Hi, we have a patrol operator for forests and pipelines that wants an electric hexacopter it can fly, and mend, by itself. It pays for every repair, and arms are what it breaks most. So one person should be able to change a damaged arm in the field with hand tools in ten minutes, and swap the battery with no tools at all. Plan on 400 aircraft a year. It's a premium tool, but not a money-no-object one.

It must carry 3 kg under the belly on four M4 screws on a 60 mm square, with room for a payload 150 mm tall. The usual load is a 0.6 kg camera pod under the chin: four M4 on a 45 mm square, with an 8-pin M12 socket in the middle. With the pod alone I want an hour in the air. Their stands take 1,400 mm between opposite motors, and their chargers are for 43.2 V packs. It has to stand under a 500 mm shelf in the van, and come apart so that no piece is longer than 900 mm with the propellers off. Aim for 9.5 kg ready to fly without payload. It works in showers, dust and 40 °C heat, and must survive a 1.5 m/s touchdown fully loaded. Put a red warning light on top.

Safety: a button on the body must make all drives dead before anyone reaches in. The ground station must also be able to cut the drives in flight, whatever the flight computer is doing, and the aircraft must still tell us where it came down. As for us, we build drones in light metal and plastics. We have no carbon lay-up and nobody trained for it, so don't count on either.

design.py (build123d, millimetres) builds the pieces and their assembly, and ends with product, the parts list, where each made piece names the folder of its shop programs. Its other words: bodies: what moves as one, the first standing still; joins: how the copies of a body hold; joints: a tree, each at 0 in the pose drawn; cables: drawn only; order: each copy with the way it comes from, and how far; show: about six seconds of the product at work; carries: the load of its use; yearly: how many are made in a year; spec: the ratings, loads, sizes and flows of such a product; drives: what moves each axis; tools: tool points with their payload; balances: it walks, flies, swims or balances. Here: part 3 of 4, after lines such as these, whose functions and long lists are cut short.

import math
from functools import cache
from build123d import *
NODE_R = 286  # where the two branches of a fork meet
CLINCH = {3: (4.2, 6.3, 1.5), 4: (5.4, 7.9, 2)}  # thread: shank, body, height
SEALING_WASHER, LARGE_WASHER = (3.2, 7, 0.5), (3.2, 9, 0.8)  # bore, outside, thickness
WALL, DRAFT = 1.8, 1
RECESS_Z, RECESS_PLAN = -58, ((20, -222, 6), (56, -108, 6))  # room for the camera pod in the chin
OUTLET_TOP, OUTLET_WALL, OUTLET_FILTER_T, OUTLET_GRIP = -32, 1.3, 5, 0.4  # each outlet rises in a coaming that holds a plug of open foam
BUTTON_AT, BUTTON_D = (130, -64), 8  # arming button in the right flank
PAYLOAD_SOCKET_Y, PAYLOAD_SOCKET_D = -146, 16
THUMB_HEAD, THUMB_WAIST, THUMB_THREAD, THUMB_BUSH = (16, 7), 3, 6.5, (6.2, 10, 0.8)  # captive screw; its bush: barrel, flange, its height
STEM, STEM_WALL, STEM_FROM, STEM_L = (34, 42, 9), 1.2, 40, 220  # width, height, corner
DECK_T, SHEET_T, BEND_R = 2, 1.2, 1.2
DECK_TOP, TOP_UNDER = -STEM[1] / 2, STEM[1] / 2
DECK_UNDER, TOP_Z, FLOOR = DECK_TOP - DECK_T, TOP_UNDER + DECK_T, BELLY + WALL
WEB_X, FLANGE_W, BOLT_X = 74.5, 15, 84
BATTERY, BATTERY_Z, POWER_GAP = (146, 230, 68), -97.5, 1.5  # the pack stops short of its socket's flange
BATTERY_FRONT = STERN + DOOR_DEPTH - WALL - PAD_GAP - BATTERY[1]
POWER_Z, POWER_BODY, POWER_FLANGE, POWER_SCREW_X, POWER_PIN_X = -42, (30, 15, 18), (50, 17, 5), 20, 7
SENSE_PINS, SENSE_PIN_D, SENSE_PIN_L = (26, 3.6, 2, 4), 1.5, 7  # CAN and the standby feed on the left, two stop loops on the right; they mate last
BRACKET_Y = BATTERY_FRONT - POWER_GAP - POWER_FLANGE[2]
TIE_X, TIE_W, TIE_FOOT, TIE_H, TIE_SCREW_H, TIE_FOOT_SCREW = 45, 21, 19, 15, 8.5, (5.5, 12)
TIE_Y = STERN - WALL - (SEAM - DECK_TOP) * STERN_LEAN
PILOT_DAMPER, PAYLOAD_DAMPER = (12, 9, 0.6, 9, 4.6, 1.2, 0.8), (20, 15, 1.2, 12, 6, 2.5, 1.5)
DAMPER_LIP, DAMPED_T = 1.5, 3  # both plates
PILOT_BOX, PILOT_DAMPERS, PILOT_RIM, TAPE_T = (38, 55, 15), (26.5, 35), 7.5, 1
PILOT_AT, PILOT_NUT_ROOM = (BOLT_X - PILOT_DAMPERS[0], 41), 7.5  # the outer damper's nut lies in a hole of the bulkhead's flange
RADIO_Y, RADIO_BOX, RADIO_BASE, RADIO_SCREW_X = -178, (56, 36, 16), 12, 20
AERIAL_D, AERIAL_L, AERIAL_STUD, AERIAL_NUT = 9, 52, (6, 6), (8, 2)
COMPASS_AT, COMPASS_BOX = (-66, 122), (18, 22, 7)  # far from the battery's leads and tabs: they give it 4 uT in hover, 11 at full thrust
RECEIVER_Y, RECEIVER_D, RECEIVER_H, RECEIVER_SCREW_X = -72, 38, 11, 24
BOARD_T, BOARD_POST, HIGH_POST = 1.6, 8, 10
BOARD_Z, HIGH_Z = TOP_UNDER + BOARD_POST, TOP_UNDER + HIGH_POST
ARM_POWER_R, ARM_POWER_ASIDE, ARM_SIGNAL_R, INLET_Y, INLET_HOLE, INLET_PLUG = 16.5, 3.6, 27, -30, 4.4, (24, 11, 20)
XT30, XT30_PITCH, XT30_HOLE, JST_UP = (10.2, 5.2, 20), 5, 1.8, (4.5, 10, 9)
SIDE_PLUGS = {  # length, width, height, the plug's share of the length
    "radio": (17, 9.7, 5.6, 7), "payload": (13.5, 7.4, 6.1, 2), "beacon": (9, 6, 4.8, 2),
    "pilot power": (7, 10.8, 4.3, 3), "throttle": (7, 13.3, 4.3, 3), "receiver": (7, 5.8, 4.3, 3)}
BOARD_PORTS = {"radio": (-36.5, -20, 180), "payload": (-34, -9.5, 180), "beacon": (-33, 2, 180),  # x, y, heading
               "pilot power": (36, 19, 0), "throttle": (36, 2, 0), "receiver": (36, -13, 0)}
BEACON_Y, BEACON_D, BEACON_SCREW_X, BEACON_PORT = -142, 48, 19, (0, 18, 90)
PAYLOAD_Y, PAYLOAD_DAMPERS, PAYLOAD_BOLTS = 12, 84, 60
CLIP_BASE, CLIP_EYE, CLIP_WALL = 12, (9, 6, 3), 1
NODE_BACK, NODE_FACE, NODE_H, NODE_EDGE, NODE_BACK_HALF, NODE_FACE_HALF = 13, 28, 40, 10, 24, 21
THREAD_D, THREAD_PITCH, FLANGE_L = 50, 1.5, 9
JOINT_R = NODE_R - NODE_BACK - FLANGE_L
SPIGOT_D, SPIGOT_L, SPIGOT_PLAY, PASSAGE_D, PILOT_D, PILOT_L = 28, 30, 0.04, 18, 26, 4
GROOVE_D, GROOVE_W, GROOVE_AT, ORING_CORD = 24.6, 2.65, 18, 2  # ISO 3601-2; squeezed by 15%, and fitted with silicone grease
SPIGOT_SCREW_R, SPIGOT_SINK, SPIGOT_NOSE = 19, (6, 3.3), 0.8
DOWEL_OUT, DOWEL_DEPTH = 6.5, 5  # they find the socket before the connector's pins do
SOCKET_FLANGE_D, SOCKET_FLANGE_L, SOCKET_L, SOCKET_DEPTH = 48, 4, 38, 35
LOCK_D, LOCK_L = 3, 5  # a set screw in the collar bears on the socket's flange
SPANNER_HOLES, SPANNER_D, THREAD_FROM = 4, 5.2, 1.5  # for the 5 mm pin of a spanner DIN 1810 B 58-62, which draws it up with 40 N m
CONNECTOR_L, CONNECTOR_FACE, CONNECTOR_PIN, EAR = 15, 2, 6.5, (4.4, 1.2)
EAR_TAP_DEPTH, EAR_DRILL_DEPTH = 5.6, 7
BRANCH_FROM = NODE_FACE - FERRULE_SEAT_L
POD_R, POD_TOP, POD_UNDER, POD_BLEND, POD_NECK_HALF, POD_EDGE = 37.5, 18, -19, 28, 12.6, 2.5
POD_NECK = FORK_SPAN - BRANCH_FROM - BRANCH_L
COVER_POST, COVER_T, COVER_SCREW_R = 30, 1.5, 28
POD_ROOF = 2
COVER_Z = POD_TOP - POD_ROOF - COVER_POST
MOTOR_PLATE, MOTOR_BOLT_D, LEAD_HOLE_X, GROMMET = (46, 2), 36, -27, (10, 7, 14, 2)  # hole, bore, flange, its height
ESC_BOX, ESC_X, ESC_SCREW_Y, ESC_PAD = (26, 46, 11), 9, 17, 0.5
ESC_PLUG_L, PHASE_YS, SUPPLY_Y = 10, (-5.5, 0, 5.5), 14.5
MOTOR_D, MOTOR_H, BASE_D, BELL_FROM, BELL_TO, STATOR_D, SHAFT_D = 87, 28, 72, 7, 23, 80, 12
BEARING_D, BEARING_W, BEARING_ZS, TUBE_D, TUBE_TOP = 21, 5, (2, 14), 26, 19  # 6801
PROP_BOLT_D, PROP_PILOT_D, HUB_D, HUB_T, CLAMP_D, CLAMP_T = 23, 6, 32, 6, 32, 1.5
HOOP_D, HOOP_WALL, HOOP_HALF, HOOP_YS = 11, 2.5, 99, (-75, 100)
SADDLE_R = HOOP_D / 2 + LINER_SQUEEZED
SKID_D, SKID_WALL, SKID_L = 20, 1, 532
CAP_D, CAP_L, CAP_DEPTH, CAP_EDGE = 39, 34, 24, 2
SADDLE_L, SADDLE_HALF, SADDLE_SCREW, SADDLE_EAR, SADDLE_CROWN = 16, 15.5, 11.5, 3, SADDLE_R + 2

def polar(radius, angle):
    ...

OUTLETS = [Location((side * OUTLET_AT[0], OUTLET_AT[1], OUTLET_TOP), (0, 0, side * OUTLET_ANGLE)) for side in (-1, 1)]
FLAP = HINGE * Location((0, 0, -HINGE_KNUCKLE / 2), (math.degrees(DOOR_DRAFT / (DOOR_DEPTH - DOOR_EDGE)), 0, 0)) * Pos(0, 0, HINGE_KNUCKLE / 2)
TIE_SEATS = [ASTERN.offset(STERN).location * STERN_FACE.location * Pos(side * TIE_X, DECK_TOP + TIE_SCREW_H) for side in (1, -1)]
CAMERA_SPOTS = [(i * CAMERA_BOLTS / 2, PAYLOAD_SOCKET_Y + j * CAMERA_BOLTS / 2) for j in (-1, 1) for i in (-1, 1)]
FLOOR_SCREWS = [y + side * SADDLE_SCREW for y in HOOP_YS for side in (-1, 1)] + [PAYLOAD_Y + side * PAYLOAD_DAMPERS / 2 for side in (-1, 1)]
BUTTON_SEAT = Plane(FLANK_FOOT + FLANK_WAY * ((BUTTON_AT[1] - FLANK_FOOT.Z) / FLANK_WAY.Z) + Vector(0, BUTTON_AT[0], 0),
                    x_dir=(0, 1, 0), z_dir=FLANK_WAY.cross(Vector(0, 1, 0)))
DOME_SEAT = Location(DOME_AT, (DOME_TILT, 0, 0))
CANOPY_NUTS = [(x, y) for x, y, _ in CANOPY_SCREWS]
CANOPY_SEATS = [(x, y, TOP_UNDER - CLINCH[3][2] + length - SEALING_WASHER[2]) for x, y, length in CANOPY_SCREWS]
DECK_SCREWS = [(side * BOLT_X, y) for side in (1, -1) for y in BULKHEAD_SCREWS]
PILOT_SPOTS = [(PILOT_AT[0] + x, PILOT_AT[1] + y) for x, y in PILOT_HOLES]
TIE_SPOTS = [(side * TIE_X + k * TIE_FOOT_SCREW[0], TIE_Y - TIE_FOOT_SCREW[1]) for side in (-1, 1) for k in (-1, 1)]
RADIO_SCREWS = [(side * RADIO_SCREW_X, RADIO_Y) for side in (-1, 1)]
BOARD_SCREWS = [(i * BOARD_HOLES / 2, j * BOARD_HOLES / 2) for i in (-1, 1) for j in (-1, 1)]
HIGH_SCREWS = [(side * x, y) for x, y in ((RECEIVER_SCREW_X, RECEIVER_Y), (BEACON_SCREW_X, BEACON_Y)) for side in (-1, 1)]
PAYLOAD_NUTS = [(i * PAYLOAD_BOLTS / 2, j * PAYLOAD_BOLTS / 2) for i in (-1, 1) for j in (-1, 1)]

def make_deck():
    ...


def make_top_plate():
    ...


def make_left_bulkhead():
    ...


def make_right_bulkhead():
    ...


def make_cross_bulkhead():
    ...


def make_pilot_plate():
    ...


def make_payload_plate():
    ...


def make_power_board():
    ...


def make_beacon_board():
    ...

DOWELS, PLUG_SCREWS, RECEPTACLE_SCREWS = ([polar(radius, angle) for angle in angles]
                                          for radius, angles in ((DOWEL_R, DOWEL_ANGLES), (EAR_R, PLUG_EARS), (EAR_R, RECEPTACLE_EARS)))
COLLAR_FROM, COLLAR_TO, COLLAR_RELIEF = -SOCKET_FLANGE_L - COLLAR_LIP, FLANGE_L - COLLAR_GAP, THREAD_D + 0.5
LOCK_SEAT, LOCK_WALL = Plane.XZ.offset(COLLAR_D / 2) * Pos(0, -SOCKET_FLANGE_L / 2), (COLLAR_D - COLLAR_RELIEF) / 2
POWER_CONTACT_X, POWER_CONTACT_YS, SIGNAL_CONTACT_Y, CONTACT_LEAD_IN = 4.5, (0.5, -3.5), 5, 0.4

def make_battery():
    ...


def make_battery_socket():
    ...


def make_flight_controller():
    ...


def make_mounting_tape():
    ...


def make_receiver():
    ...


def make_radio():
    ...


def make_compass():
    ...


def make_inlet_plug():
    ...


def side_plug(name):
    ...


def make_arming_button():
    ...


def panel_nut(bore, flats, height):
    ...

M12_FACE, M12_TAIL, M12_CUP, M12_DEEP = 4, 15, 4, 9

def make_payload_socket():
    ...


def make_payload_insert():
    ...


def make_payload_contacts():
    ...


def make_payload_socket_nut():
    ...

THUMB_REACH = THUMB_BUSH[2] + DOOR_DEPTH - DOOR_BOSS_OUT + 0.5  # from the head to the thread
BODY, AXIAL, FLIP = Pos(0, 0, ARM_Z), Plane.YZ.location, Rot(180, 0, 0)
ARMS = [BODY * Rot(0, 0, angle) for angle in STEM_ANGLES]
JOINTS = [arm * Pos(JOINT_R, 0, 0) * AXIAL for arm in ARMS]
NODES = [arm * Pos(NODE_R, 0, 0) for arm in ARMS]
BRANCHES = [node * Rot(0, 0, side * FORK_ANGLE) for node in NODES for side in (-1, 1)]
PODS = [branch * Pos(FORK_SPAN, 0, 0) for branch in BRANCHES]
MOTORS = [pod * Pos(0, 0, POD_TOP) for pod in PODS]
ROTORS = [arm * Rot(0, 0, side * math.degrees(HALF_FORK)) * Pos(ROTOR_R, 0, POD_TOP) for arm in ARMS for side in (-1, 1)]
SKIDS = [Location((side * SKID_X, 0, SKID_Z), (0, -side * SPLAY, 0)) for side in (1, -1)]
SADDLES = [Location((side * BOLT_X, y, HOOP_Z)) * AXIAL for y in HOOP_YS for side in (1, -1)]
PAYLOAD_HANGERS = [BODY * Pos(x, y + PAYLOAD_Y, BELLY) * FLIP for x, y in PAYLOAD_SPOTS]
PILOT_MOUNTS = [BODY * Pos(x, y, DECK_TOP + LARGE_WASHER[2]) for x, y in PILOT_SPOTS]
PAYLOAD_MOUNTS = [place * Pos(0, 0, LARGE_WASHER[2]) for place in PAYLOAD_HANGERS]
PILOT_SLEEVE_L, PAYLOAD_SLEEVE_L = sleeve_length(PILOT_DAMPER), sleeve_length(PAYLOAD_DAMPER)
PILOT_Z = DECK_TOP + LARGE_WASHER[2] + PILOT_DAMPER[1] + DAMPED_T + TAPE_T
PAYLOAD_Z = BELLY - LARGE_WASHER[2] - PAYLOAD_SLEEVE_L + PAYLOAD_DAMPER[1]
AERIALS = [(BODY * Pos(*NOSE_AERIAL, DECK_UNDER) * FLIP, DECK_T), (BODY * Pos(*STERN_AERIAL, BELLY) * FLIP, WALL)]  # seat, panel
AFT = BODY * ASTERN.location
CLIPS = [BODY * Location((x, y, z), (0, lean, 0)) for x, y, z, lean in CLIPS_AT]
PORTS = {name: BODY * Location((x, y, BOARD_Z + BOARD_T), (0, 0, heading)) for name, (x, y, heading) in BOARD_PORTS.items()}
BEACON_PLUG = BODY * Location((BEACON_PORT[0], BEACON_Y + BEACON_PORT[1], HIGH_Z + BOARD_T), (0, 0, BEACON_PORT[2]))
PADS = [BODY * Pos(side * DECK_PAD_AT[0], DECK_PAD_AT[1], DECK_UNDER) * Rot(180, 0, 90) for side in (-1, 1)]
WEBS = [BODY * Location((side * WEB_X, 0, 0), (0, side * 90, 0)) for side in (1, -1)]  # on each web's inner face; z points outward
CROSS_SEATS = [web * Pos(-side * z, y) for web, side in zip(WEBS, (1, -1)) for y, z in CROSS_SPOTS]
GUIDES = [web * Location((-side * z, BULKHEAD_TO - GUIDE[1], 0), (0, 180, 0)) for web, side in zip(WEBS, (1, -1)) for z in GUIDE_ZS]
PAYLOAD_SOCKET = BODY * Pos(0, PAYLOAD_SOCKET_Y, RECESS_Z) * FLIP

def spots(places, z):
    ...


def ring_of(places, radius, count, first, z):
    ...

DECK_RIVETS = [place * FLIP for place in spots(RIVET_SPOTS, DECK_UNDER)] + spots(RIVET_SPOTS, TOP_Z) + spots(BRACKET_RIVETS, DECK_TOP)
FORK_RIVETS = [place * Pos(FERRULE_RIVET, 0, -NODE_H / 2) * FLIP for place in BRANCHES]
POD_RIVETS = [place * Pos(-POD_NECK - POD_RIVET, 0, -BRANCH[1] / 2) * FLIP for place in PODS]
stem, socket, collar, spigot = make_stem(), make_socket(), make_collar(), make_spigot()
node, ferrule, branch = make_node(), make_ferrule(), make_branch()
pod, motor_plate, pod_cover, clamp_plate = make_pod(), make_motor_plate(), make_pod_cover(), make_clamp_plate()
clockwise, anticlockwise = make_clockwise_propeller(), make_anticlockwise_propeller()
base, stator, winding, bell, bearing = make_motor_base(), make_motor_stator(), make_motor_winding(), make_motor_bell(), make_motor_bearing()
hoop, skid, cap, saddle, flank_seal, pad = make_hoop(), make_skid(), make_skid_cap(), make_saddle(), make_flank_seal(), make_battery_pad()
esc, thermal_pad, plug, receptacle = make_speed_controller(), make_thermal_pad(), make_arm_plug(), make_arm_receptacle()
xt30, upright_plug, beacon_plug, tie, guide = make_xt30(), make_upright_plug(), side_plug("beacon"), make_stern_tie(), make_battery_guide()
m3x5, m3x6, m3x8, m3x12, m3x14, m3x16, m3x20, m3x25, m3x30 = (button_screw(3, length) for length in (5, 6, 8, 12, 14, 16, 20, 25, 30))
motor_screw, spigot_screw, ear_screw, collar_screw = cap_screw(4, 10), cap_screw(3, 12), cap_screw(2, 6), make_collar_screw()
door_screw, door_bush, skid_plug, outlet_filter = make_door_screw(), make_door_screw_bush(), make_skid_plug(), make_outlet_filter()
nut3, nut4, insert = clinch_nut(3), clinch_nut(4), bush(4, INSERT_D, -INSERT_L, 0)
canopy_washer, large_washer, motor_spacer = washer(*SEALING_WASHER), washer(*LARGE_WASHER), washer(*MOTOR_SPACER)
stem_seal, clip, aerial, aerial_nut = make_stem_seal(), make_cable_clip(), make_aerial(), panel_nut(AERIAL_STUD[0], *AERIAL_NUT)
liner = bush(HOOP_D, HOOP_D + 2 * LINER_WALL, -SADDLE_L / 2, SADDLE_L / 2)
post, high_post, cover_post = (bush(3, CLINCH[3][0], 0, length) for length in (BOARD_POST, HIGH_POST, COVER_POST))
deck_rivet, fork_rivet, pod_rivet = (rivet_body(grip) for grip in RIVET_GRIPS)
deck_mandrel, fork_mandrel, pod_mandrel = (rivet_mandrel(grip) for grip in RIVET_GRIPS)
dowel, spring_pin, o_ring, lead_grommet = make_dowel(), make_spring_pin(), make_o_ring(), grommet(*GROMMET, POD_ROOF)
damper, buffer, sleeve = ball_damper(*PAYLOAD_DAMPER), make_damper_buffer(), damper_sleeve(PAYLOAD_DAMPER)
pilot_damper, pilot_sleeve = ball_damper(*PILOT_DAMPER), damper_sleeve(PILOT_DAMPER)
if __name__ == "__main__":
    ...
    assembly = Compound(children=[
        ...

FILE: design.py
        *[BODY * place * Pos(0, 0, -OUTLET_FILTER_T) * outlet_filter for place in OUTLETS],  # Outlet filter
        *[place * pad for place in PADS],  # Battery pad
        BODY * Pos(0, 0, DECK_UNDER) * make_deck(),  # Deck-1
        BODY * Pos(0, 0, TOP_UNDER) * make_top_plate(),  # Top plate-1
        BODY * make_left_bulkhead(),  # Left bulkhead-1
        BODY * make_right_bulkhead(),  # Right bulkhead-1
        BODY * make_cross_bulkhead(),  # Cross bulkhead-1
        *[place * Pos(0, 0, -SHEET_T) * FLIP * nut3 for place in CROSS_SEATS],  # Cross nut
        *[place * Pos(0, 0, SHEET_T) * m3x5 for place in CROSS_SEATS],  # Cross screw
        *[place * guide for place in GUIDES],  # Battery guide
        *[BODY * Pos(side * TIE_X, TIE_Y, DECK_TOP) * tie for side in (-1, 1)],  # Stern tie
        *[place * m3x6 for place in spots(TIE_SPOTS, DECK_TOP + SHEET_T)],  # Tie screw
        *[BODY * place * Pos(0, 0, -WALL - SHEET_T) * FLIP * nut3 for place in TIE_SEATS],  # Tie nut
        *[BODY * place * large_washer for place in TIE_SEATS],  # Stern washer
        *[BODY * place * Pos(0, 0, LARGE_WASHER[2]) * m3x6 for place in TIE_SEATS],  # Stern screw
        *[place * deck_rivet for place in DECK_RIVETS],  # Deck rivet
        *[place * deck_mandrel for place in DECK_RIVETS],  # Deck rivet mandrel
        *[place * nut3 for place in spots([(side * BOLT_X, y) for side in (1, -1) for y in FLOOR_SCREWS], FLOOR + SHEET_T)],  # Foot nut
        *[place * FLIP * nut3 for place in spots(DECK_SCREWS, DECK_UNDER - SHEET_T)],  # Head nut
        *[place * FLIP * nut3 for place in spots(PILOT_SPOTS + RADIO_SCREWS + TIE_SPOTS, DECK_UNDER)],  # Deck nut
        *[place * m3x6 for place in spots(DECK_SCREWS, DECK_TOP)],  # Deck screw
        *[place * FLIP * nut3 for place in spots(CANOPY_NUTS, TOP_UNDER)],  # Canopy nut
        *[BODY * Pos(seat) * canopy_washer for seat in CANOPY_SEATS],  # Canopy washer
        *[BODY * Pos(x, y, z + SEALING_WASHER[2]) * m3x25 for x, y, z in CANOPY_SEATS[:2]],  # Front canopy screw
        *[BODY * Pos(x, y, z + SEALING_WASHER[2]) * m3x12 for x, y, z in CANOPY_SEATS[2:]],  # Rear canopy screw
        BODY * Pos(0, BATTERY_FRONT, BATTERY_Z) * make_battery(),  # Battery-1
        AFT * Pos(0, POWER_Z, BRACKET_Y) * make_battery_socket(),  # Battery socket-1
        *[AFT * Pos(side * POWER_SCREW_X, POWER_Z, BRACKET_Y - SHEET_T) * FLIP * m3x5 for side in (-1, 1)],  # Socket screw
        *[place * post for place in spots(BOARD_SCREWS, TOP_UNDER)],  # Board post
        *[place * high_post for place in spots(HIGH_SCREWS, TOP_UNDER)],  # High post
        *[place * m3x6 for place in spots(BOARD_SCREWS, BOARD_Z + BOARD_T) + spots(HIGH_SCREWS, HIGH_Z + BOARD_T)],  # Board screw
        BODY * Pos(0, 0, BOARD_Z) * make_power_board(),  # Power board-1
        BODY * Pos(0, INLET_Y, BOARD_Z) * FLIP * make_inlet_plug(),  # Inlet plug-1
        *[arm * Pos(ARM_POWER_R, side * ARM_POWER_ASIDE, BOARD_Z) * FLIP * xt30 for arm in ARMS for side in (-1, 1)],  # Arm power plug
        *[arm * Pos(ARM_SIGNAL_R, 0, BOARD_Z) * FLIP * upright_plug for arm in ARMS],  # Arm signal plug
        PORTS["radio"] * side_plug("radio"),  # Radio plug-1
        PORTS["payload"] * side_plug("payload"),  # Payload plug-1
        *[place * beacon_plug for place in (PORTS["beacon"], BEACON_PLUG)],  # Beacon plug
        PORTS["pilot power"] * side_plug("pilot power"),  # Pilot power plug-1
        PORTS["throttle"] * side_plug("throttle"),  # Throttle plug-1
        PORTS["receiver"] * side_plug("receiver"),  # Receiver plug-1
        BODY * Pos(0, BEACON_Y, HIGH_Z) * make_beacon_board(),  # Beacon board-1
        BODY * Pos(0, RECEIVER_Y, HIGH_Z) * make_receiver(),  # Satellite receiver-1
        BODY * Pos(0, RADIO_Y, DECK_TOP) * make_radio(),  # Radio-1
        *[place * m3x16 for place in spots(RADIO_SCREWS, DECK_TOP + RADIO_BASE)],  # Radio screw
        *[place * aerial for place, _ in AERIALS],  # Aerial
        *[place * Pos(0, 0, -panel) * aerial_nut for place, panel in AERIALS],  # Aerial nut
        BODY * Pos(*COMPASS_AT, DECK_TOP) * make_compass(),  # Compass-1
        *[place * clip for place in CLIPS],  # Cable clip
        BODY * Pos(*PILOT_AT, PILOT_Z - TAPE_T - DAMPED_T) * make_pilot_plate(),  # Pilot plate-1
        BODY * Pos(*PILOT_AT, PILOT_Z - TAPE_T) * make_mounting_tape(),  # Mounting tape-1
        BODY * Pos(*PILOT_AT, PILOT_Z) * make_flight_controller(),  # Flight controller-1
        *[place * large_washer for place in spots(PILOT_SPOTS, DECK_TOP)],  # Pilot damper washer
        *[place * pilot_damper for place in PILOT_MOUNTS],  # Pilot damper
        *[place * pilot_sleeve for place in PILOT_MOUNTS],  # Pilot damper sleeve
        *[place * Pos(0, 0, PILOT_SLEEVE_L + PILOT_DAMPER[6]) * m3x20 for place in PILOT_MOUNTS],  # Pilot damper screw
        *[place * large_washer for place in PAYLOAD_HANGERS],  # Damper washer
        *[place * Pos(0, 0, PAYLOAD_SLEEVE_L) * FLIP * damper for place in PAYLOAD_MOUNTS],  # Damper
        *[place * Pos(0, 0, PAYLOAD_SLEEVE_L - DAMPER_LIP) * FLIP * buffer for place in PAYLOAD_MOUNTS],  # Damper buffer
        *[place * sleeve for place in PAYLOAD_MOUNTS],  # Damper sleeve
        *[place * Pos(0, 0, PAYLOAD_SLEEVE_L + PAYLOAD_DAMPER[6]) * m3x30 for place in PAYLOAD_MOUNTS],  # Damper screw
        BODY * Pos(0, PAYLOAD_Y, PAYLOAD_Z) * make_payload_plate(),  # Payload plate-1
        *[Pos(0, PAYLOAD_Y, 0) * place * nut4 for place in spots(PAYLOAD_NUTS, PAYLOAD_Z + DAMPED_T)],  # Payload nut
        *[place * FLIP * insert for place in spots(CAMERA_SPOTS, RECESS_Z)],  # Camera insert
        PAYLOAD_SOCKET * make_payload_socket(),  # Payload socket-1
        PAYLOAD_SOCKET * make_payload_insert(),  # Payload insert-1
        PAYLOAD_SOCKET * make_payload_contacts(),  # Payload contacts-1
        PAYLOAD_SOCKET * Pos(0, 0, 2 - WALL) * make_payload_socket_nut(),  # Payload socket nut-1
        BODY * BUTTON_SEAT.location * make_arming_button(),  # Arming button-1
        BODY * BUTTON_SEAT.location * Pos(0, 0, -WALL - 0.02) * panel_nut(BUTTON_D, 10, 2),  # Arming button nut-1
        *[arm * Pos(STEM_FROM, 0, 0) * AXIAL * stem for arm in ARMS],  # Stem
        *[joint * socket for joint in JOINTS],  # Socket
        *[joint * Pos(0, 0, -SOCKET_DEPTH) * receptacle for joint in JOINTS],  # Arm receptacle
        *[joint * Pos(x, y, EAR[1] - SOCKET_DEPTH) * ear_screw for joint in JOINTS for x, y in RECEPTACLE_SCREWS],  # Receptacle screw
        *[joint * collar for joint in JOINTS],  # Collar
        *[joint * LOCK_SEAT * collar_screw for joint in JOINTS],  # Collar screw
        *[joint * spigot for joint in JOINTS],  # Spigot
        *[joint * Location((0, 0, -SPIGOT_L), (0, 180, 0)) * plug for joint in JOINTS],  # Arm plug
        *[joint * Pos(x, y, -EAR[1] - SPIGOT_L) * FLIP * ear_screw for joint in JOINTS for x, y in PLUG_SCREWS],  # Plug screw
        *[joint * Pos(0, 0, -GROOVE_AT - GROOVE_W / 2) * o_ring for joint in JOINTS],  # O-ring
        *[joint * Pos(x, y, -DOWEL_OUT) * dowel for joint in JOINTS for x, y in DOWELS],  # Dowel
        *[place * FLIP * spigot_screw for place in ring_of(JOINTS, SPIGOT_SCREW_R, 4, 45, SPIGOT_SINK[1])],  # Spigot screw
        *[place * node for place in NODES],  # Node

        *[place * Pos(NODE_FACE, 0, 0) * AXIAL * ferrule for place in BRANCHES],  # Ferrule
        *[place * Pos(BRANCH_FROM, 0, 0) * AXIAL * branch for place in BRANCHES],  # Branch
        *[place * fork_rivet for place in FORK_RIVETS],  # Fork rivet
        *[place * fork_mandrel for place in FORK_RIVETS],  # Fork rivet mandrel
        *[place * pod for place in PODS],  # Pod
        *[place * pod_rivet for place in POD_RIVETS],  # Pod rivet
        *[place * pod_mandrel for place in POD_RIVETS],  # Pod rivet mandrel
        *[place * FLIP * cover_post for place in ring_of(MOTORS, COVER_SCREW_R, 3, 0, -POD_ROOF)],  # Cover post
        *[place * Pos(LEAD_HOLE_X, 0, -POD_ROOF - GROMMET[3]) * lead_grommet for place in MOTORS],  # Grommet
        *[place * Pos(0, 0, -POD_ROOF - MOTOR_PLATE[1]) * motor_plate for place in MOTORS],  # Motor plate
        *[place * motor_spacer for place in ring_of(MOTORS, MOTOR_BOLT_D / 2, 4, 45, -POD_ROOF)],  # Motor spacer
        *[place * FLIP * motor_screw for place in ring_of(MOTORS, MOTOR_BOLT_D / 2, 4, 45, -POD_ROOF - MOTOR_PLATE[1])],  # Motor screw
        *[place * Pos(0, 0, COVER_Z - COVER_T) * pod_cover for place in PODS],  # Pod cover
        *[place * FLIP * m3x8 for place in ring_of(PODS, COVER_SCREW_R, 3, 0, COVER_Z - COVER_T)],  # Cover screw
        *[place * Pos(ESC_X, 0, COVER_Z) * thermal_pad for place in PODS],  # Thermal pad
        *[place * Pos(ESC_X, 0, COVER_Z + ESC_PAD) * esc for place in PODS],  # Speed controller
        *[place * Pos(ESC_X, side * ESC_SCREW_Y, COVER_Z - COVER_T) * FLIP * m3x6 for place in PODS for side in (-1, 1)],  # Controller screw
        *[place * base for place in MOTORS],  # Motor base
        *[place * stator for place in MOTORS],  # Motor stator
        *[place * winding for place in MOTORS],  # Motor winding
        *[place * Pos(0, 0, z) * bearing for place in MOTORS for z in BEARING_ZS],  # Motor bearing
        *[place * bell for place in ROTORS],  # Motor bell
        *[place * Pos(0, 0, MOTOR_H + HUB_T / 2) * clockwise for place in ROTORS[1::2]],  # Clockwise propeller
        *[place * Pos(0, 0, MOTOR_H + HUB_T / 2) * anticlockwise for place in ROTORS[::2]],  # Anticlockwise propeller
        *[place * Pos(0, 0, MOTOR_H + HUB_T) * clamp_plate for place in ROTORS],  # Clamp plate
        *[place * m3x14 for place in ring_of(ROTORS, PROP_BOLT_D / 2, 4, 45, MOTOR_H + HUB_T + CLAMP_T)],  # Propeller screw
        *[Pos(0, y, 0) * hoop for y in HOOP_YS],  # Hoop
        *[place * skid for place in SKIDS],  # Skid
        *[place * Location((0, y, 0), (90, 0, 0)) * skid_plug for place in SKIDS for y in HOOP_YS],  # Skid plug
        *[place * Rot(turn, 0, 0) * Pos(0, 0, SKID_L / 2 - CAP_DEPTH) * cap for place in SKIDS for turn in (90, -90)],  # Skid cap
        *[place * Location((SKID_D / 2, y, 0), (0, 90, 0)) * spring_pin for place in SKIDS for y in HOOP_YS],  # Spring pin
        *[place * liner for place in SADDLES],  # Saddle liner
        *[place * saddle for place in SADDLES],  # Saddle
        *[place * Location((side * SADDLE_SCREW, SADDLE_R - SADDLE_EAR, 0), (90, 0, 0)) * m3x8 for place in SADDLES for side in (-1, 1)],  # Saddle screw
    ])


# ================================================================ Wiring, all
# Rails: the battery has two outputs, both 43.2 V (50.4 full), with one return. The drive rail, behind the pack's main switch and fuse, gives 22 A
#   in hover with the camera pod, 30 A with 3 kg and 85 A at full thrust, by 8 AWG from the battery socket to the keyed inlet on the power board.
#   The standby rail, 2 A and limited to 20 A in the pack, comes by two small pins and 20 AWG to the inlet's third pole. It feeds the radio and the
#   board's three converters, 12 V 3 A, 5 V 2 A and, for the satellite receiver alone, 5 V 0.5 A, each behind its own fuse.
# Motors: each has a 40 A speed controller in its pod, which draws 14 A at most and gives the motor 18 A. Drive rail by its own fuse and XT30 on
#   the board, and 16 AWG through stem, arm connector and branch; three 16 AWG phase leads go on to the motor. A short draws 1000 A in the pod and
#   1500 A at the board; the fuse breaks 3000 A at 80 V DC, within the 10 ms that the pack's own trip waits, so the other five drives run on.
#   No brakes, no encoders: back-EMF gives the angle.
# Throttle and telemetry: flight controller, one lead to the power board, one through each stem, one through each branch.
# Satellite receiver: 5 V from its own converter on the power board, and a serial lead each to the flight controller and the radio.
# Flight controller: 5 V and the drive rail's voltage from the power board. Compass: 5 V and data from the flight
#   controller. The battery's protection board reports current and temperature to it by CAN, through two of the socket's left pins.
# Radio: standby rail by its own 1 A fuse, a serial lead to the flight controller, a video lead to the payload socket, and a coaxial
#   lead to each aerial. Payload socket (fused at 2 A) and beacon: 12 V from the power board.
# Stop: two loops leave by the socket's right pins, one through the latching arming button and one through the radio's termination relay. The
#   button's turns the standby rail on; the main switch conducts only while both are closed. So either cuts all six drives, whatever the flight
#   controller does. After a termination, radio, flight controller, receiver and beacon stay on and report the position, and the ground station
#   resets the relay. It also opens the relay after every landing, and resets it only when everyone is clear of the propellers.
#   With the button out, the battery goes in and comes out dead.
X, Y, Z = Vector(1, 0, 0), Vector(0, 1, 0), Vector(0, 0, 1)
RED, BLACK, GREY, BLUE = "red rubber", "black rubber", "grey plastic", "blue rubber"


def heading(place, way):
    return (place * Pos(way)).position - place.position


def run(place, *stops):
    """Points of a cable, each with its direction, given in the frame of place."""
    return [["frame", list((place * Pos(point)).position), list(heading(place, Vector(way).normalized()))] for point, way in stops]


def elbow(start, way, to, radius):
    """The stops of a quarter turn from one direction to another."""
    return [(Vector(start) + (way * math.sin(a) + to * (1 - math.cos(a))) * radius, way * math.cos(a) + to * math.sin(a))
            for a in (0, math.pi / 4, math.pi / 2)]


def cable(d, finish, through):
    return {"d": d, "finish": finish, "through": through}


def port_mouth(name):
    length, _, height, _ = SIDE_PLUGS[name]
    return length / 2, 0, height / 2


def port(name):
    return run(PORTS[name], (port_mouth(name), X))


def sense_pin(side, row):
    """The back of one of the battery socket's small pins, counted from below."""
    return side * SENSE_X, POWER_BACK, POWER_Z + (row - 1.5) * SENSE_PINS[1]


def pilot(column, row):
    """Down into one of the flight controller's sockets."""
    return run(BODY, ((PILOT_AT[0] + 10 * column, PILOT_AT[1] + 12 * (row - 1.5), PILOT_Z + PILOT_BOX[2] - 1), -Z))


def clipped(k, lane, way=Y):
    """Through one of a clip's three lanes."""
    return run(CLIPS[k], *[(Vector(lane * CLIP_EYE[0] / 3, 0, CLIP_WALL + CLIP_EYE[2] / 2) + way * end * CLIP_EYE[1] / 2, way) for end in (-1, 1)])


def stem_waves(y, z):
    """Slack in a stem: it lets the power board be lifted until its plugs can be gripped."""
    return [((r, y, z + swing), X) for r, swing in ((76, 11), (122, -11), (168, 11))]


def branch_waves(z):
    """30 of slack in a branch: it lets the pod's cover down until the speed controller's plugs can be gripped."""
    return [((60 + 36 * k, 7 * (-1) ** k, z), X) for k in range(10)]


def u_turn(start, way, to, radius):
    first = elbow(start, way, to, radius)
    return first + elbow(first[-1][0], to, -way, radius)[1:]


RECEPTACLE_R, PLUG_X = JOINT_R - SOCKET_DEPTH - CONNECTOR_L, JOINT_R - SPIGOT_L + CONNECTOR_L - NODE_R
ESC_FACE, ESC_Z = ESC_X - ESC_BOX[0] / 2 - ESC_PLUG_L, COVER_Z + ESC_PAD + ESC_BOX[2] / 2
POWER_BACK, RADIO_BACK, PAYLOAD_BACK = BRACKET_Y - POWER_BODY[2], RADIO_Y + RADIO_BOX[1] / 2, RECESS_Z + M12_TAIL + M12_CUP
POWER_BEND, LEAD_BEND, PHASE_BUNDLE, SENSE_X = 21, 9, 1.7, SENSE_PINS[0] / 2
RADIO_PLUG_X, RADIO_PLUG_Z = RADIO_BOX[0] / 2 + 4, DECK_TOP + RADIO_BOX[2] / 2
cables = []
for side, colour, contact_z in zip((1, -1), (RED, BLACK), POWER_CONTACT_YS[::-1]):
    x, together = side * POWER_PIN_X, Vector(-side * 0.09, 0, 1).normalized()
    rise = elbow((x, POWER_BACK, POWER_Z), -Y, together, POWER_BEND)
    inlet = elbow((x, INLET_Y - POWER_BEND, BOARD_Z - INLET_PLUG[2] - POWER_BEND), Y, Z, POWER_BEND)
    cables.append(cable(6, colour, run(BODY, *rise, *elbow(rise[-1][0], together, Y, POWER_BEND)[1:], *inlet)))
    for arm in ARMS:
        for hand in (-1, 1):
            pin, y = (ARM_POWER_R - side * XT30_PITCH / 2, hand * ARM_POWER_ASIDE, BOARD_Z - XT30[2]), hand * POWER_CONTACT_X
            cables.append(cable(2.8, colour, run(arm, *elbow(pin, -Z, X, LEAD_BEND + (1 + side) * XT30_PITCH / 2), *stem_waves(y, -2 * side),
                                                 ((RECEPTACLE_R, y, contact_z), X))))
for arm in ARMS:
    cables.append(cable(3, GREY, run(arm, *elbow((ARM_SIGNAL_R, 0, BOARD_Z - JST_UP[2]), -Z, X, 12), *stem_waves(0, 0),
                                     ((RECEPTACLE_R, 0, SIGNAL_CONTACT_Y), X))))
for k, (branch_place, pod_place) in enumerate(zip(BRANCHES, PODS)):
    hand = 1 if k % 2 else -1
    for d, colour, y, z, aside, above in ((2.8, RED, POWER_CONTACT_X, POWER_CONTACT_YS[1], 2.5, -2),
                                          (2.8, BLACK, POWER_CONTACT_X, POWER_CONTACT_YS[0], -2.5, -2),
                                          (2, GREY, 2.2, SIGNAL_CONTACT_Y, 0, 2.5)):
        fork = run(NODES[k // 2], ((PLUG_X, hand * y, z), X), ((-NODE_BACK, hand * y, z), X))
        fork += run(branch_place, ((NODE_FACE - 4, 0, z), X), *branch_waves(z))
        cables.append(cable(d, colour, fork + run(pod_place, ((-POD_NECK, 0, z), X), ((ESC_FACE, SUPPLY_Y + aside, ESC_Z + above), X))))
    for aside, lane, (x, y) in zip(PHASE_YS, (2, 1, 0), (polar(PHASE_BUNDLE, angle) for angle in (120, 0, -120))):  # a service loop over the controller
        out = u_turn((ESC_FACE, aside, ESC_Z), -X, (Z - Y).normalized(), LEAD_BEND)
        bend = LEAD_BEND + PHASE_BUNDLE - x
        up = elbow((LEAD_HOLE_X + x + bend, y, POD_TOP - 3.7 - bend), -X, Z, bend)
        back = u_turn((7, out[-1][0].Y, up[0][0].Z + lane % 2), X, Y, LEAD_BEND + 4 * lane)
        cables.append(cable(2.8, BLUE, run(pod_place, *out, *back, *up, ((LEAD_HOLE_X + x, y, POD_TOP + 8), Z))))
for row, name in enumerate(("throttle", "pilot power")):
    over = run(BODY, ((PILOT_AT[0] + 8, PILOT_AT[1] + 12 * (row - 1.5) - 4, 24), (0.3, 0.4, -1)))
    cables.append(cable(2.6, GREY, port(name) + over + pilot(1, row)))
for row, side in enumerate((1, -1)):  # the stop loops: the button's on the lower two pins, the relay's on the upper two
    button, lane = run(BODY * BUTTON_SEAT.location, ((0, side, -11), (-1, 0, -0.6))), BODY * Pos(0, 0, -side * SENSE_PINS[1] / 2)
    bay = run(lane, ((-82, 96, -62), -Y)) + clipped(3, -side / 2, -Y) + run(lane, ((-80, -92, -50), -Y), ((-58, -112, -45), X), ((-26, -112, -45), X))
    cables.append(cable(1.4, RED, button + bay + run(BODY, (sense_pin(-1, row), Y))))
    cables.append(cable(1.4, RED, run(BODY, ((-21 - 2 * side, RADIO_BACK, -14), Y), (sense_pin(-1, row + 2), Y))))
cables += [
    cable(2, RED, run(BODY, *elbow(sense_pin(1, 0.5), -Y, Z, POWER_BEND), ((SENSE_X, POWER_BACK, -8), Y), ((0, -66, -15), Y),
                      *elbow((0, INLET_Y - POWER_BEND, BOARD_Z - INLET_PLUG[2] - POWER_BEND), Y, Z, POWER_BEND))),
    cable(1.8, BLACK, run(BODY, *elbow((-RADIO_PLUG_X, RADIO_Y, RADIO_PLUG_Z), -X, Y, 14), ((-58, -142, -3), (-0.4, 1, 0)))
          + run(AERIALS[0][0], ((0, 0, -AERIAL_STUD[1]), Z))),
    cable(1.8, BLACK, run(BODY, ((RADIO_PLUG_X, RADIO_Y, RADIO_PLUG_Z), X), ((61, -146, -23), (0.5, 1, -0.5)), ((80, -92, -52), (0, 1, -0.3)))
          + clipped(2, 0) + run(BODY, ((83, 100, -62), Y)) + run(AERIALS[1][0], ((0, 0, -AERIAL_STUD[1]), Z))),
    cable(2, GREY, run(BODY, ((COMPASS_AT[0], COMPASS_AT[1] - COMPASS_BOX[1] / 2 + 1, DECK_TOP + COMPASS_BOX[2] / 2), -Y),
                       ((-24, 33, -15), X), ((6, 33, -15), X), ((21, 37, 0), (0.3, 0.4, 1)), ((38, 46, 16), (1, 0.2, 0))) + pilot(-1, 2)),
    cable(2.6, BLACK, port("beacon") + run(BODY, ((-60, -18, 33), -Y)) + clipped(0, -1, -Y) + run(BODY, ((-38, -92, 36), (1, -1, 0.2)))
          + run(BEACON_PLUG, (port_mouth("beacon"), -X))),
    cable(2.6, BLACK, port("payload") + run(BODY, ((-56.5, -25, 33), -Y)) + clipped(0, 0, -Y)
          + run(BODY, ((-33, -90, 27), (0.8, -1, -0.2)), ((-20, -112, 12), (0.3, -1, -0.8)), ((-2, PAYLOAD_SOCKET_Y + 2, PAYLOAD_BACK), -Z))),
    cable(2.6, BLACK, run(PORTS["radio"], *elbow(port_mouth("radio"), X, Y, 8)) + clipped(0, 1, -Y)
          + run(BODY, ((-29, -87, 27), (1, -1, -0.1)), ((-12, -110, 16), (0.2, -1, -0.5)), ((-8, RADIO_BACK, -14), -Y))),
    cable(2, GREY, run(BODY, ((0, RADIO_BACK, -14), Y), ((2, PAYLOAD_SOCKET_Y - 2, PAYLOAD_BACK), -Z))),
    cable(2.6, GREY, run(BODY, ((16, RADIO_BACK, -14), Y), ((19, -100, -10), Y)) + clipped(1, 0.5)
          + run(BODY, ((19, -8, -17), Y), ((20, 10, 1), (0.2, 0.3, 1)), ((38, 20, 16), (1, 0.3, 0))) + pilot(-1, 0)),
    cable(2, GREY, run(BODY, *elbow(sense_pin(1, 2.5), -Y, Z, 13), ((SENSE_X, POWER_BACK, -12), Y)) + clipped(1, -0.5)
          + run(BODY, ((14, 0, -17), Y), ((19, 24, 0), (0.2, 0.4, 1)), ((38, 33, 16), (1, 0.2, 0))) + pilot(-1, 1)),
    cable(2.6, GREY, run(BODY, ((13, RECEIVER_Y + 14, HIGH_Z + 6), (1, 1, 0)), ((44, -30, 38), (0.5, 1, 0)), ((53, 24, 36.5), (0.2, 1, -0.15)),
                         ((PILOT_AT[0] + 10, PILOT_AT[1] + 18, 14), -Z)) + pilot(1, 3)),
    cable(1.8, GREY, run(PORTS["receiver"], *elbow(port_mouth("receiver"), X, -Y, 7))
          + run(BODY, ((17, RECEIVER_Y + 8.5, HIGH_Z + 4), (-2, -1, 0)))),
    cable(2, GREY, run(BODY, ((13, RECEIVER_Y - 14, HIGH_Z + 6), (1, -1, 0)), ((22, -105, 21), (0, -0.7, -1)), ((8, RADIO_BACK, -14), -Y)))]


# ================================================================ Assembly
def named(name, count=1, group=0):
    """The names of a piece's copies, or of one group of them."""
    return [f"{name}-{group * count + k + 1}" for k in range(count)]


def put(names, way=Z, travel=30):
    return {"put": names, "from": list(way), "travel": travel}


def rivets(name, count, group, way):
    """One step for each rivet, which comes with its mandrel."""
    return [put([body, mandrel], way) for body, mandrel in zip(named(name, count, group), named(name + " mandrel", count, group))]


def aside(name, steps, way, travel):
    """A group that is built on its own, and the step that brings it in."""
    return [{"group": name, "steps": steps}, put(["@" + name], way, travel)]


def stem_steps(k):
    out = heading(ARMS[k], X)
    return aside(f"stem {k + 1}", [{"put": named("Stem", 1, k)}, put(named("Stem seal", 1, k), out, 130), put(named("Collar", 1, k), out),
                                   put(named("Socket", 1, k), out, 50), put(named("Arm receptacle", 1, k), out, 60),
                                   put(named("Receptacle screw", 2, k), out, 60)], Z, 60)


def pod_steps(k):
    motor = [f"Motor {part}-{k + 1}" for part in ("base", "stator", "winding", "bell")] + named("Motor bearing", 2, k)
    cover = [{"put": named("Pod cover", 1, k)}, put(named("Thermal pad", 1, k)), put(named("Speed controller", 1, k)),
             put(named("Controller screw", 2, k), -Z)]
    plate, out = [{"put": named("Motor plate", 1, k)}, put(named("Cover post", 3, k), Z, 40)], heading(BRANCHES[k], X)
    return [put(named("Ferrule", 1, k), out), put(named("Branch", 1, k), out), *rivets("Fork rivet", 1, k, -Z),
            *aside(f"pod {k + 1}", [{"put": named("Pod", 1, k)}, put(named("Grommet", 1, k)), *aside(f"motor plate {k + 1}", plate, -Z, 45),
                                    put(named("Motor spacer", 4, k)), put(motor), put(named("Motor screw", 4, k), -Z, 50)], out, 40),
            *rivets("Pod rivet", 1, k, -Z), *aside(f"pod cover {k + 1}", cover, -Z, 30), put(named("Cover screw", 3, k), -Z)]


def fork_steps(k):
    out = heading(ARMS[k], X)
    steps = [{"put": named("Node", 1, k)}, put(named("Spigot", 1, k), -out), put(named("Spigot screw", 4, k), -out, 50),
             put(named("Dowel", 2, k), -out, 50), put(named("O-ring", 1, k), -out), put(named("Arm plug", 1, k), -out),
             put(named("Plug screw", 2, k), -out), *pod_steps(2 * k), *pod_steps(2 * k + 1)]
    return [*aside(f"fork {k + 1}", steps, out, 60), put(named("Collar screw", 1, k), -Z)]


def bulkhead_steps(k, name):
    return aside(name.lower(), [{"put": named(name)}, put(named("Foot nut", 6, k), Z, 10), put(named("Head nut", 3, k), -Z, 10),
                                put(named("Cable clip", 1, k + 2), heading(CLIPS[k + 2], Z)),
                                put(named("Battery guide", 2, k), heading(WEBS[k], -Z))], -Z, 30)


def skid_steps(k):
    plugs = [{"put": named("Skid", 1, k)}, put([f"Skid plug-{2 * k + 1}"], -Y, SKID_L / 2), put([f"Skid plug-{2 * k + 2}"], Y, SKID_L / 2)]
    return [*aside(f"skid {k + 1}", plugs, heading(SKIDS[k], -Z), 30), put(named("Spring pin", 2, k), heading(SKIDS[k], X)),
            put([f"Skid cap-{2 * k + 1}"], -Y), put([f"Skid cap-{2 * k + 2}"], Y)]


def tie_steps(k):
    return aside(f"stern tie {k + 1}", [{"put": named("Stern tie", 1, k)}, put(named("Tie nut", 1, k), heading(TIE_SEATS[k], -Z), 10)], Z, 30)


ROTOR_SEATS = [f"{hand} propeller-{k + 1}" for k in range(3) for hand in ("Anticlockwise", "Clockwise")]
FLANK_OUT = BUTTON_SEAT.z_dir
PORT_PLUGS = [f"{name.capitalize()} plug-1" for name in BOARD_PORTS]
order = [
    {"put": ["Deck-1"]}, put(named("Deck nut", 10), -Z), put(named("Battery pad", 2), -Z), put(["Cable clip-2", "Compass-1"]),
    *[step for k in range(3) for step in stem_steps(k)], *rivets("Deck rivet", 6, 0, -Z),
    *aside("cross bulkhead", [{"put": ["Cross bulkhead-1"]}, *[put(named("Cross nut", 2, k), heading(WEBS[k], -Z), 10) for k in range(2)]], -Z, 30),
    *rivets("Deck rivet", 2, 6, Z), put(["Battery socket-1"], Y), put(named("Socket screw", 2), -Y),
    *bulkhead_steps(0, "Left bulkhead"), *bulkhead_steps(1, "Right bulkhead"), put(named("Deck screw", 6)),
    *[put(named("Cross screw", 2, k), heading(WEBS[k], Z)) for k in range(2)], *tie_steps(0), *tie_steps(1), put(named("Tie screw", 4)),
    put(named("Pilot damper washer", 4)),
    *aside("pilot", [{"put": ["Pilot plate-1"]}, put(named("Pilot damper", 4)), put(named("Pilot damper sleeve", 4)), put(["Mounting tape-1"]),
                     put(["Flight controller-1"])], Z, 60),
    put(named("Pilot damper screw", 4), Z, 60),
    put(["Radio-1"]), put(named("Radio screw", 2)), put(["Aerial-1"], -Z), put(["Aerial nut-1"]),
    *aside("top plate", [{"put": ["Top plate-1"]}, put(named("Board post", 4) + named("High post", 4) + named("Canopy nut", 4), -Z),
                         put(["Cable clip-1"])], Z, 30), *rivets("Deck rivet", 6, 1, Z),
    *aside("power board", [{"put": ["Power board-1"]}, put(named("Inlet plug") + named("Arm power plug", 6) + named("Arm signal plug", 3), -Z),
                           put(PORT_PLUGS)], Z, 40),
    *aside("beacon", [{"put": ["Beacon board-1"]}, put(["Beacon plug-2"])], Z, 30), put(["Satellite receiver-1"]), put(named("Board screw", 8)),
    *aside("hull", [{"put": ["Hull-1"]}, put(named("Camera insert", 4), -Z), put(["Vent filter-1"], Y), put(named("Outlet filter", 2)),
                    put(["Payload socket-1", "Payload insert-1", "Payload contacts-1"], -Z),
                    put(["Payload socket nut-1"]), put(["Arming button-1"], FLANK_OUT),
                    put(["Arming button nut-1"], -FLANK_OUT), put(["Aerial-2"], -Z), put(["Aerial nut-2", *named("Hinge nut", 2)]),
                    put([*named("Door insert", 2), "Door seal-1"], Y)], -Z, 130),
    *aside("landing gear", [{"put": named("Hoop", 2)}, *[{"put": named("Saddle liner", 2, k), "along": f"Hoop-{k + 1}"} for k in range(2)],
                            *skid_steps(0), *skid_steps(1)], -Z, 30),
    put(named("Saddle", 4), -Z), put(named("Saddle screw", 8), -Z),
    *[put(named(name, 2), heading(TIE_SEATS[0], Z)) for name in ("Stern washer", "Stern screw")],
    *aside("payload plate", [{"put": ["Payload plate-1"]}, put(named("Payload nut", 4)),
                             *[put(list(pair), -Z) for pair in zip(named("Damper", 4), named("Damper buffer", 4))],
                             put(named("Damper sleeve", 4), -Z), put(named("Damper washer", 4))], -Z, 30),
    put(named("Damper screw", 4), -Z),
    *aside("canopy", [{"put": ["Canopy-1"]}, put(["Dome-1"], heading(DOME_SEAT, Z)), put(["Nose seal-1", *named("Flank seal", 2)], -Z)], Z, 50),
    put(named("Canopy washer", 4)), put(named("Front canopy screw", 2) + named("Rear canopy screw", 2), Z, 40),
    *[step for k in range(3) for step in fork_steps(k)],
    put(ROTOR_SEATS), put(named("Clamp plate", 6)), put(named("Propeller screw", 24)),
    put(["Battery-1"], Y, 260),
    *aside("door", [{"put": ["Door-1"]}, put(named("Hinge nut", 2, 1), heading(FLAP, Z), 10), put(["Door pad-1"], -Y)], Y, 30),
    *[put([bush, screw], Y, 40) for bush, screw in zip(named("Door screw bush", 2), named("Door screw", 2))],
    put(["Hinge leaf-1", "Hinge flap-1"], -Z), put(named("Hinge screw", 2), -Z), put(named("Hinge screw", 2, 1), heading(FLAP, -Z))]


def joined(name, count, host, hosts, how):
    """Each copy of a piece with the copy of its host that carries it."""
    return [[f"{name}-{k + 1}", f"{host}-{k * hosts // count + 1}", how] for k in range(count)]


BULKHEADS = ("Left bulkhead-1", "Right bulkhead-1")
# Every screw in metal is set with medium thread locker; those of canopy and collars are often undone and have a nylon patch instead.
# The door's two are turned by hand, and stay set by the push of its seal.
joins = [
    *joined("Nose seal", 1, "Canopy", 1, "glue"), *joined("Flank seal", 2, "Canopy", 1, "glue"), *joined("Door seal", 1, "Hull", 1, "glue"),
    *joined("Battery pad", 2, "Deck", 1, "glue"), ["Door pad-1", "Door-1", "glue"], ["Compass-1", "Deck-1", "glue"],
    ["Mounting tape-1", "Pilot plate-1", "glue"], ["Mounting tape-1", "Flight controller-1", "glue"],
    ["Cable clip-1", "Top plate-1", "glue"], ["Cable clip-2", "Deck-1", "glue"],
    *[[stuck, wall, "glue"] for k, wall in enumerate(BULKHEADS) for stuck in named("Cable clip", 1, k + 2) + named("Battery guide", 2, k)],
    # Bedded in sealant, which keeps rain out and can be cut to change them
    *joined("Dome", 1, "Canopy", 1, "glue"), *joined("Vent filter", 1, "Hull", 1, "glue"), *joined("Outlet filter", 2, "Hull", 1, "glue"),
    *joined("Stem seal", 3, "Stem", 3, "glue"),
    # Toughened epoxy, under 2 MPa at full thrust
    *joined("Stem", 3, "Deck", 1, "glue"), *joined("Stem", 3, "Top plate", 1, "glue"), *joined("Socket", 3, "Stem", 3, "glue"),
    *joined("Ferrule", 6, "Node", 3, "glue"), *joined("Branch", 6, "Ferrule", 6, "glue"), *joined("Pod", 6, "Branch", 6, "glue"),
    *joined("Motor plate", 6, "Pod", 6, "glue"), *joined("Skid cap", 4, "Skid", 2, "glue"),
    *joined("Skid plug", 4, "Skid", 2, "glue"), *[[plug, f"Hoop-{k % 2 + 1}", "glue"] for k, plug in enumerate(named("Skid plug", 4))],
    *joined("Dowel", 6, "Spigot", 3, "press"), *joined("Spring pin", 4, "Skid plug", 4, "press"), ["Payload insert-1", "Payload socket-1", "press"],
    *joined("Saddle liner", 4, "Saddle", 4, "clamp"),
    *joined("Cover post", 18, "Motor plate", 6, "press"), *joined("Deck nut", 10, "Deck", 1, "press"),
    *joined("Cross nut", 4, "Cross bulkhead", 1, "press"), *joined("Tie nut", 2, "Stern tie", 2, "press"),
    *joined("Payload nut", 4, "Payload plate", 1, "press"), *joined("Door insert", 2, "Hull", 1, "press"),
    *joined("Camera insert", 4, "Hull", 1, "press"), *joined("Door screw bush", 2, "Door", 1, "press"),
    *[[nut, host, "press"] for k, host in enumerate(("Hull-1", "Door-1")) for nut in named("Hinge nut", 2, k)],
    *[pair for name in ("Board post", "High post", "Canopy nut") for pair in joined(name, 4, "Top plate", 1, "press")],
    *[[nut, wall, "press"] for k, wall in enumerate(BULKHEADS) for nut in named("Foot nut", 6, k) + named("Head nut", 3, k)],
    # Only the socket of each pair is soldered; its plug belongs to the lead and pulls out
    *[pair for name, count in (("Inlet plug", 1), ("Arm power plug", 6), ("Arm signal plug", 3))
      for pair in joined(name, count, "Power board", 1, "solder")],
    *[[plug, "Power board-1", "solder"] for plug in PORT_PLUGS], ["Beacon plug-2", "Beacon board-1", "solder"],
    *[pair for name, count in (("Deck rivet", 14), ("Fork rivet", 6), ("Pod rivet", 6))
      for pair in joined(name + " mandrel", count, name, count, "crimp")]]


def thread(male, d, pitch, start, end):
    return {"male": male, "d": d, "pitch": pitch, "from": list(start), "to": list(end)}


def tapped(d, pitch, places, start, end):
    return [thread(False, d, pitch, (x, y, start), (x, y, end)) for x, y in places]


def made(folder, material, finish, **more):
    return {"folder": folder, "material": material, "finish": finish, **more}


def bought(name, material, finish, grams, **more):
    return {"bought": name, "material": material, "finish": finish, "grams": grams, **more}


NYLON, ALLOY, SHEET, PROFILE, SPRINGY = "PA6-GF30", "aluminium 6061-T6", "aluminium 5052-H32", "aluminium 6063-T6", "aluminium 7075-T6"
CARBON, BLADE_GREY, BRIGHT, PLATE = "#26242b paint", "#707070 paint", "aluminium", "black anodised"  # the bright pieces are clear anodised
MOTOR = "brushless outrunner motor 8108, 100 KV, 12S, 24 A, 24 slots and 28 poles"
PROPELLER = "carbon-fibre propeller 26 x 7, foam core, solid hub, sold as a pair balanced to 2 g mm"
ARM_CONNECTOR = "round blind-mate connector, screwed flange, floating contacts, 4 x 20 A and 4 signals, 60 V"
ISOLATOR = "two-stage ball vibration damper 20 x 15, 2.5 N/mm for 4 mm, then 40 N/mm on its buffer to 9 mm, with safety sleeve, M3"
PILOT_ISOLATOR = "hollow ball vibration damper 12 x 9, 30 Shore A, 0.18 N/mm, with safety sleeve, M3"
THUMB_SCREW, DOOR_HINGE = "captive knurled thumb screw M4 with its bush", "torque hinge 50 x 28 x 1.5, stainless, 0.3 N m"
AERIAL = "sleeve dipole aerial 2.4 GHz, 52 long, sealed panel mount M6 x 0.75, with coaxial lead and plug"
BUTTON, PAYLOAD = "panel push button 8 mm, latching, 1 A, IP65", "circular connector M12 A, 8 pins, panel, front mount, 30 V, 2 A"
BLIND_RIVETS = (("Deck rivet", "blind rivet ISO 15977 4 x 8, dome head, set in a 3.2 stack", 0.35),
                ("Fork rivet", "blind rivet 4 x 12, dome, aluminium, grip 6.5 to 8.5", 0.42),
                ("Pod rivet", "blind rivet ISO 15977 4 x 8, dome head, set in a 2.8 stack", 0.35))
CROSS = [45 + 90 * k for k in range(4)]
ROTOR_NAMES = [f"rotor {k + 1}" for k in range(6)]
HOVER_SHOW = 2880

product = {
    "name": "Patrol hexacopter, 1400 mm",
    "yearly": 400,
    "pieces": {
        "Hull": made("hull", NYLON, CARBON), "Canopy": made("canopy", NYLON, CARBON), "Door": made("door", NYLON, CARBON),
        "Dome": made("dome", "PC", "#d8403c clear plastic"), "Pod": made("pod", NYLON, CARBON),
        "Nose seal": made("nose_seal", "foam", "black foam"), "Flank seal": made("flank_seal", "foam", "black foam"),
        "Stem seal": made("stem_seal", "foam", "black foam"), "Door seal": made("door_seal", "foam", "black foam"),
        "Vent filter": made("vent_filter", "foam", "black foam"), "Battery pad": made("battery_pad", "foam", "black foam"),
        "Outlet filter": made("outlet_filter", "foam", "black foam"), "Door pad": made("door_pad", "foam", "black foam"),
        "Deck": made("deck", ALLOY, PLATE), "Top plate": made("top_plate", ALLOY, PLATE),
        "Left bulkhead": made("left_bulkhead", SHEET, PLATE), "Right bulkhead": made("right_bulkhead", SHEET, PLATE),
        "Cross bulkhead": made("cross_bulkhead", SHEET, PLATE), "Stern tie": made("stern_tie", SHEET, PLATE),
        "Pilot plate": made("pilot_plate", ALLOY, PLATE), "Payload plate": made("payload_plate", ALLOY, PLATE),
        "Motor plate": made("motor_plate", ALLOY, PLATE),
        "Pod cover": made("pod_cover", ALLOY, PLATE), "Clamp plate": made("clamp_plate", ALLOY, "#707070 anodised"),
        "Stem": made("stem", PROFILE, CARBON), "Branch": made("branch", PROFILE, CARBON),
        "Socket": made("socket", ALLOY, PLATE, threads=tapped(2, 0.4, RECEPTACLE_SCREWS, -SOCKET_DEPTH, -SOCKET_L)),
        "Ferrule": made("ferrule", ALLOY, "#48484a anodised"),
        "Collar": made("collar", ALLOY, BRIGHT, threads=[thread(False, THREAD_D, THREAD_PITCH, (0, 0, THREAD_FROM), (0, 0, COLLAR_TO)),
                                                         thread(False, LOCK_D, 0.5, LOCK_SEAT.position, LOCK_SEAT.position + Y * LOCK_WALL)]),
        "Spigot": made("spigot", ALLOY, BRIGHT, threads=[thread(True, THREAD_D, THREAD_PITCH, (0, 0, 0), (0, 0, FLANGE_L)),
                                                         *tapped(2, 0.4, PLUG_SCREWS, -SPIGOT_L, EAR_TAP_DEPTH - SPIGOT_L)]),
        "Node": made("node", ALLOY, BRIGHT),
        "Hoop": made("hoop", SPRINGY, "#4a4a4a anodised"), "Skid": made("skid", SPRINGY, "#8c8c8c anodised"),
        "Skid cap": made("skid_cap", "PA6", "#9c9c9c paint"), "Skid plug": made("skid_plug", SPRINGY, "aluminium"),
        "Saddle": made("saddle", PROFILE, PLATE),
        "Power board": made("power_board", "FR4", "green"), "Beacon board": made("beacon_board", "FR4", "white"),
        "Clockwise propeller": bought(PROPELLER + ", clockwise", "carbon-fibre epoxy", BLADE_GREY, 68),
        "Anticlockwise propeller": bought(PROPELLER + ", anticlockwise", "carbon-fibre epoxy", BLADE_GREY, 68),
        "Motor spacer": bought("aluminium round spacer M4 x 2, plain, outside 8", "aluminium", "aluminium", 0.2),
        "Motor base": bought(MOTOR, "aluminium 7075", "black anodised", 34,
                             threads=tapped(4, 0.7, [polar(MOTOR_BOLT_D / 2, a) for a in CROSS], 0, 7.8)),
        "Motor stator": bought(MOTOR, "silicon steel", "blackened steel", 66), "Motor winding": bought(MOTOR, "enamelled copper", "copper", 56),
        "Motor bearing": bought(MOTOR, "bearing steel", "stainless steel", 5),
        "Motor bell": bought(MOTOR, "aluminium, steel and magnets", "#5a5a58 anodised", 72,
                             threads=tapped(3, 0.5, [polar(PROP_BOLT_D / 2, a) for a in CROSS], MOTOR_H, TUBE_TOP + 1)),
        "Speed controller": bought("brushless speed controller 40 A, 12S, sensorless, potted, with telemetry and plugs", "aluminium",
                                   "#b02020 anodised", 28, threads=tapped(3, 0.5, [(0, -ESC_SCREW_Y), (0, ESC_SCREW_Y)], 0, 6)),
        "Thermal pad": bought("thermal pad 24 x 44 x 0.5", "silicone", "grey rubber", 1.2),
        "Battery": bought("lithium battery pack 12S, 43.2 V, 24 Ah, 120 A, with protection board, fuse, thermistor, a solid-state main switch "
                          "with soft start and a current-limited standby output, each with an enable loop",
                          "lithium pouch cells in a case", "#2a3f8f plastic", 4100),
        "Battery socket": bought("blind-mate battery connector, floating contacts, 2 x 120 A and 8 x 5 A, 60 V", "PA66 and copper",
                                 "#e0b020 plastic", 24,
                                 threads=tapped(3, 0.5, [(-POWER_SCREW_X, 0), (POWER_SCREW_X, 0)], 0, POWER_FLANGE[2])),
        "Arm plug": bought(ARM_CONNECTOR + ", plug", "PA66 and copper", "#e0b020 plastic", 9),
        "Arm receptacle": bought(ARM_CONNECTOR + ", receptacle", "PA66 and copper", "#e0b020 plastic", 9),
        "Inlet plug": bought("keyed three-pole board socket with its plug, 2 x 120 A and 1 x 5 A", "brass and PA66", "#e0b020 plastic", 12),
        "Arm power plug": bought("XT30 board socket with its plug, 15 A", "PA66 and brass", "#e0b020 plastic", 2),
        "Arm signal plug": bought("JST PH 4-pin top-entry header with its plug, 2 A", "PA66", "white plastic", 0.5),
        "Radio plug": bought("Micro-Fit 3.0 2-pin side-entry header with its latching plug, 5 A", "PA66", "black plastic", 1),
        "Payload plug": bought("JST XH 2-pin side-entry header with its plug, 3 A", "PA66", "white plastic", 0.5),
        "Beacon plug": bought("JST PH 2-pin side-entry header with its plug, 2 A", "PA66", "white plastic", 0.3),
        "Pilot power plug": bought("JST GH 6-pin side-entry header with its latching plug, 1 A", "PA66", "white plastic", 0.4),
        "Throttle plug": bought("JST GH 8-pin side-entry header with its latching plug, 1 A", "PA66", "white plastic", 0.5),
        "Receiver plug": bought("JST GH 2-pin side-entry header with its latching plug, 1 A", "PA66", "white plastic", 0.2),
        "Battery guide": bought("self-adhesive low-friction slide strip 190 x 6 x 1.2", "PA6", "white plastic", 1.5),
        "Flight controller": bought("flight controller 5 V 2 W, with gyros, accelerometers, barometer and buzzer", "aluminium",
                                    "#d06a1e anodised", 42),
        "Mounting tape": bought("double-sided foam tape 34 x 51 x 1", "foam", "grey foam", 0.6),
        "Satellite receiver": bought("satellite navigation receiver, 5 V 0.5 W, with two serial outputs", "ABS", "white plastic", 22),
        "Compass": bought("three-axis compass module 5 V 0.1 W, I2C, self-adhesive", "ABS", "black plastic", 4),
        "Radio": bought("control and video radio 20 to 60 V, 6 W, with two aerial sockets, two serial inputs and a flight-termination relay that is "
                        "latched and reset over the link", "aluminium", "grey anodised", 50),
        "Aerial": bought(AERIAL, "TPU and brass", "black plastic", 5,
                         threads=[thread(True, AERIAL_STUD[0], 0.75, (0, 0, 0), (0, 0, -AERIAL_STUD[1]))]),
        "Aerial nut": bought(AERIAL, "nickel brass", "nickel", 0.5, threads=tapped(AERIAL_STUD[0], 0.75, [(0, 0)], 0, -AERIAL_NUT[1])),
        "Cable clip": bought("self-adhesive cable clip 12 x 12, for three 3 mm leads", "PA66", "white plastic", 0.3),
        "Arming button": bought(BUTTON, "stainless steel 304", "stainless steel", 3, threads=[thread(True, BUTTON_D, 0.5, (0, 0, 0), (0, 0, -11))]),
        "Arming button nut": bought(BUTTON, "nickel brass", "nickel", 0.6, threads=tapped(BUTTON_D, 0.5, [(0, 0)], 0, -2)),
        "Payload socket": bought(PAYLOAD, "brass, nickel plated", "nickel", 18,
                                 threads=[thread(True, PAYLOAD_SOCKET_D, 1.5, (0, 0, -M12_TAIL), (0, 0, 0))]),
        "Payload insert": bought(PAYLOAD, "PA66", "black plastic", 2), "Payload contacts": bought(PAYLOAD, "brass, gold plated", "gold", 1.13),
        "Payload socket nut": bought(PAYLOAD, "brass, nickel plated", "nickel", 2.8, threads=tapped(PAYLOAD_SOCKET_D, 1.5, [(0, 0)], -5, -2)),
        "Damper": bought(ISOLATOR, "silicone", "black rubber", 1.8, flexible=True), "Damper sleeve": bought(ISOLATOR, "aluminium", PLATE, 1.9),
        "Damper buffer": bought(ISOLATOR, "microcellular polyurethane foam", "yellow foam", 0.4),
        "Pilot damper": bought(PILOT_ISOLATOR, "silicone", "blue rubber", 0.5, flexible=True),
        "Pilot damper sleeve": bought(PILOT_ISOLATOR, "aluminium", "aluminium", 0.5),
        "Door screw": bought(THUMB_SCREW, "stainless steel 304, aluminium head", PLATE, 4.2,
                             threads=[thread(True, 4, 0.7, (0, 0, -THUMB_REACH), (0, 0, -THUMB_REACH - THUMB_THREAD))]),
        "Door screw bush": bought(THUMB_SCREW, "brass", "nickel", 1.9),
        "Hinge leaf": bought(DOOR_HINGE, "stainless steel 304", "blackened steel", 11),
        "Hinge flap": bought(DOOR_HINGE, "stainless steel 304", "blackened steel", 9),
        "Hinge nut": bought("flanged heat-set insert M3, knurled, for thin walls", "brass", "brass", 0.3,
                            threads=tapped(3, 0.5, [(0, 0)], -0.9, CLINCH[3][2])),
        "Grommet": bought("rubber grommet for a 10 mm hole, 10 x 7, 2 mm panel", "rubber", "black rubber", 0.68, flexible=True),
        "Saddle liner": bought("rubber tube 11 x 13, 16 long, EPDM 60 Shore A", "rubber EPDM", "black rubber", 0.6),

        "Damper washer": bought("large or penny washer ISO7093 M3, 9 x 0.8, zinc steel", "mild steel", "zinc steel", 0.35),
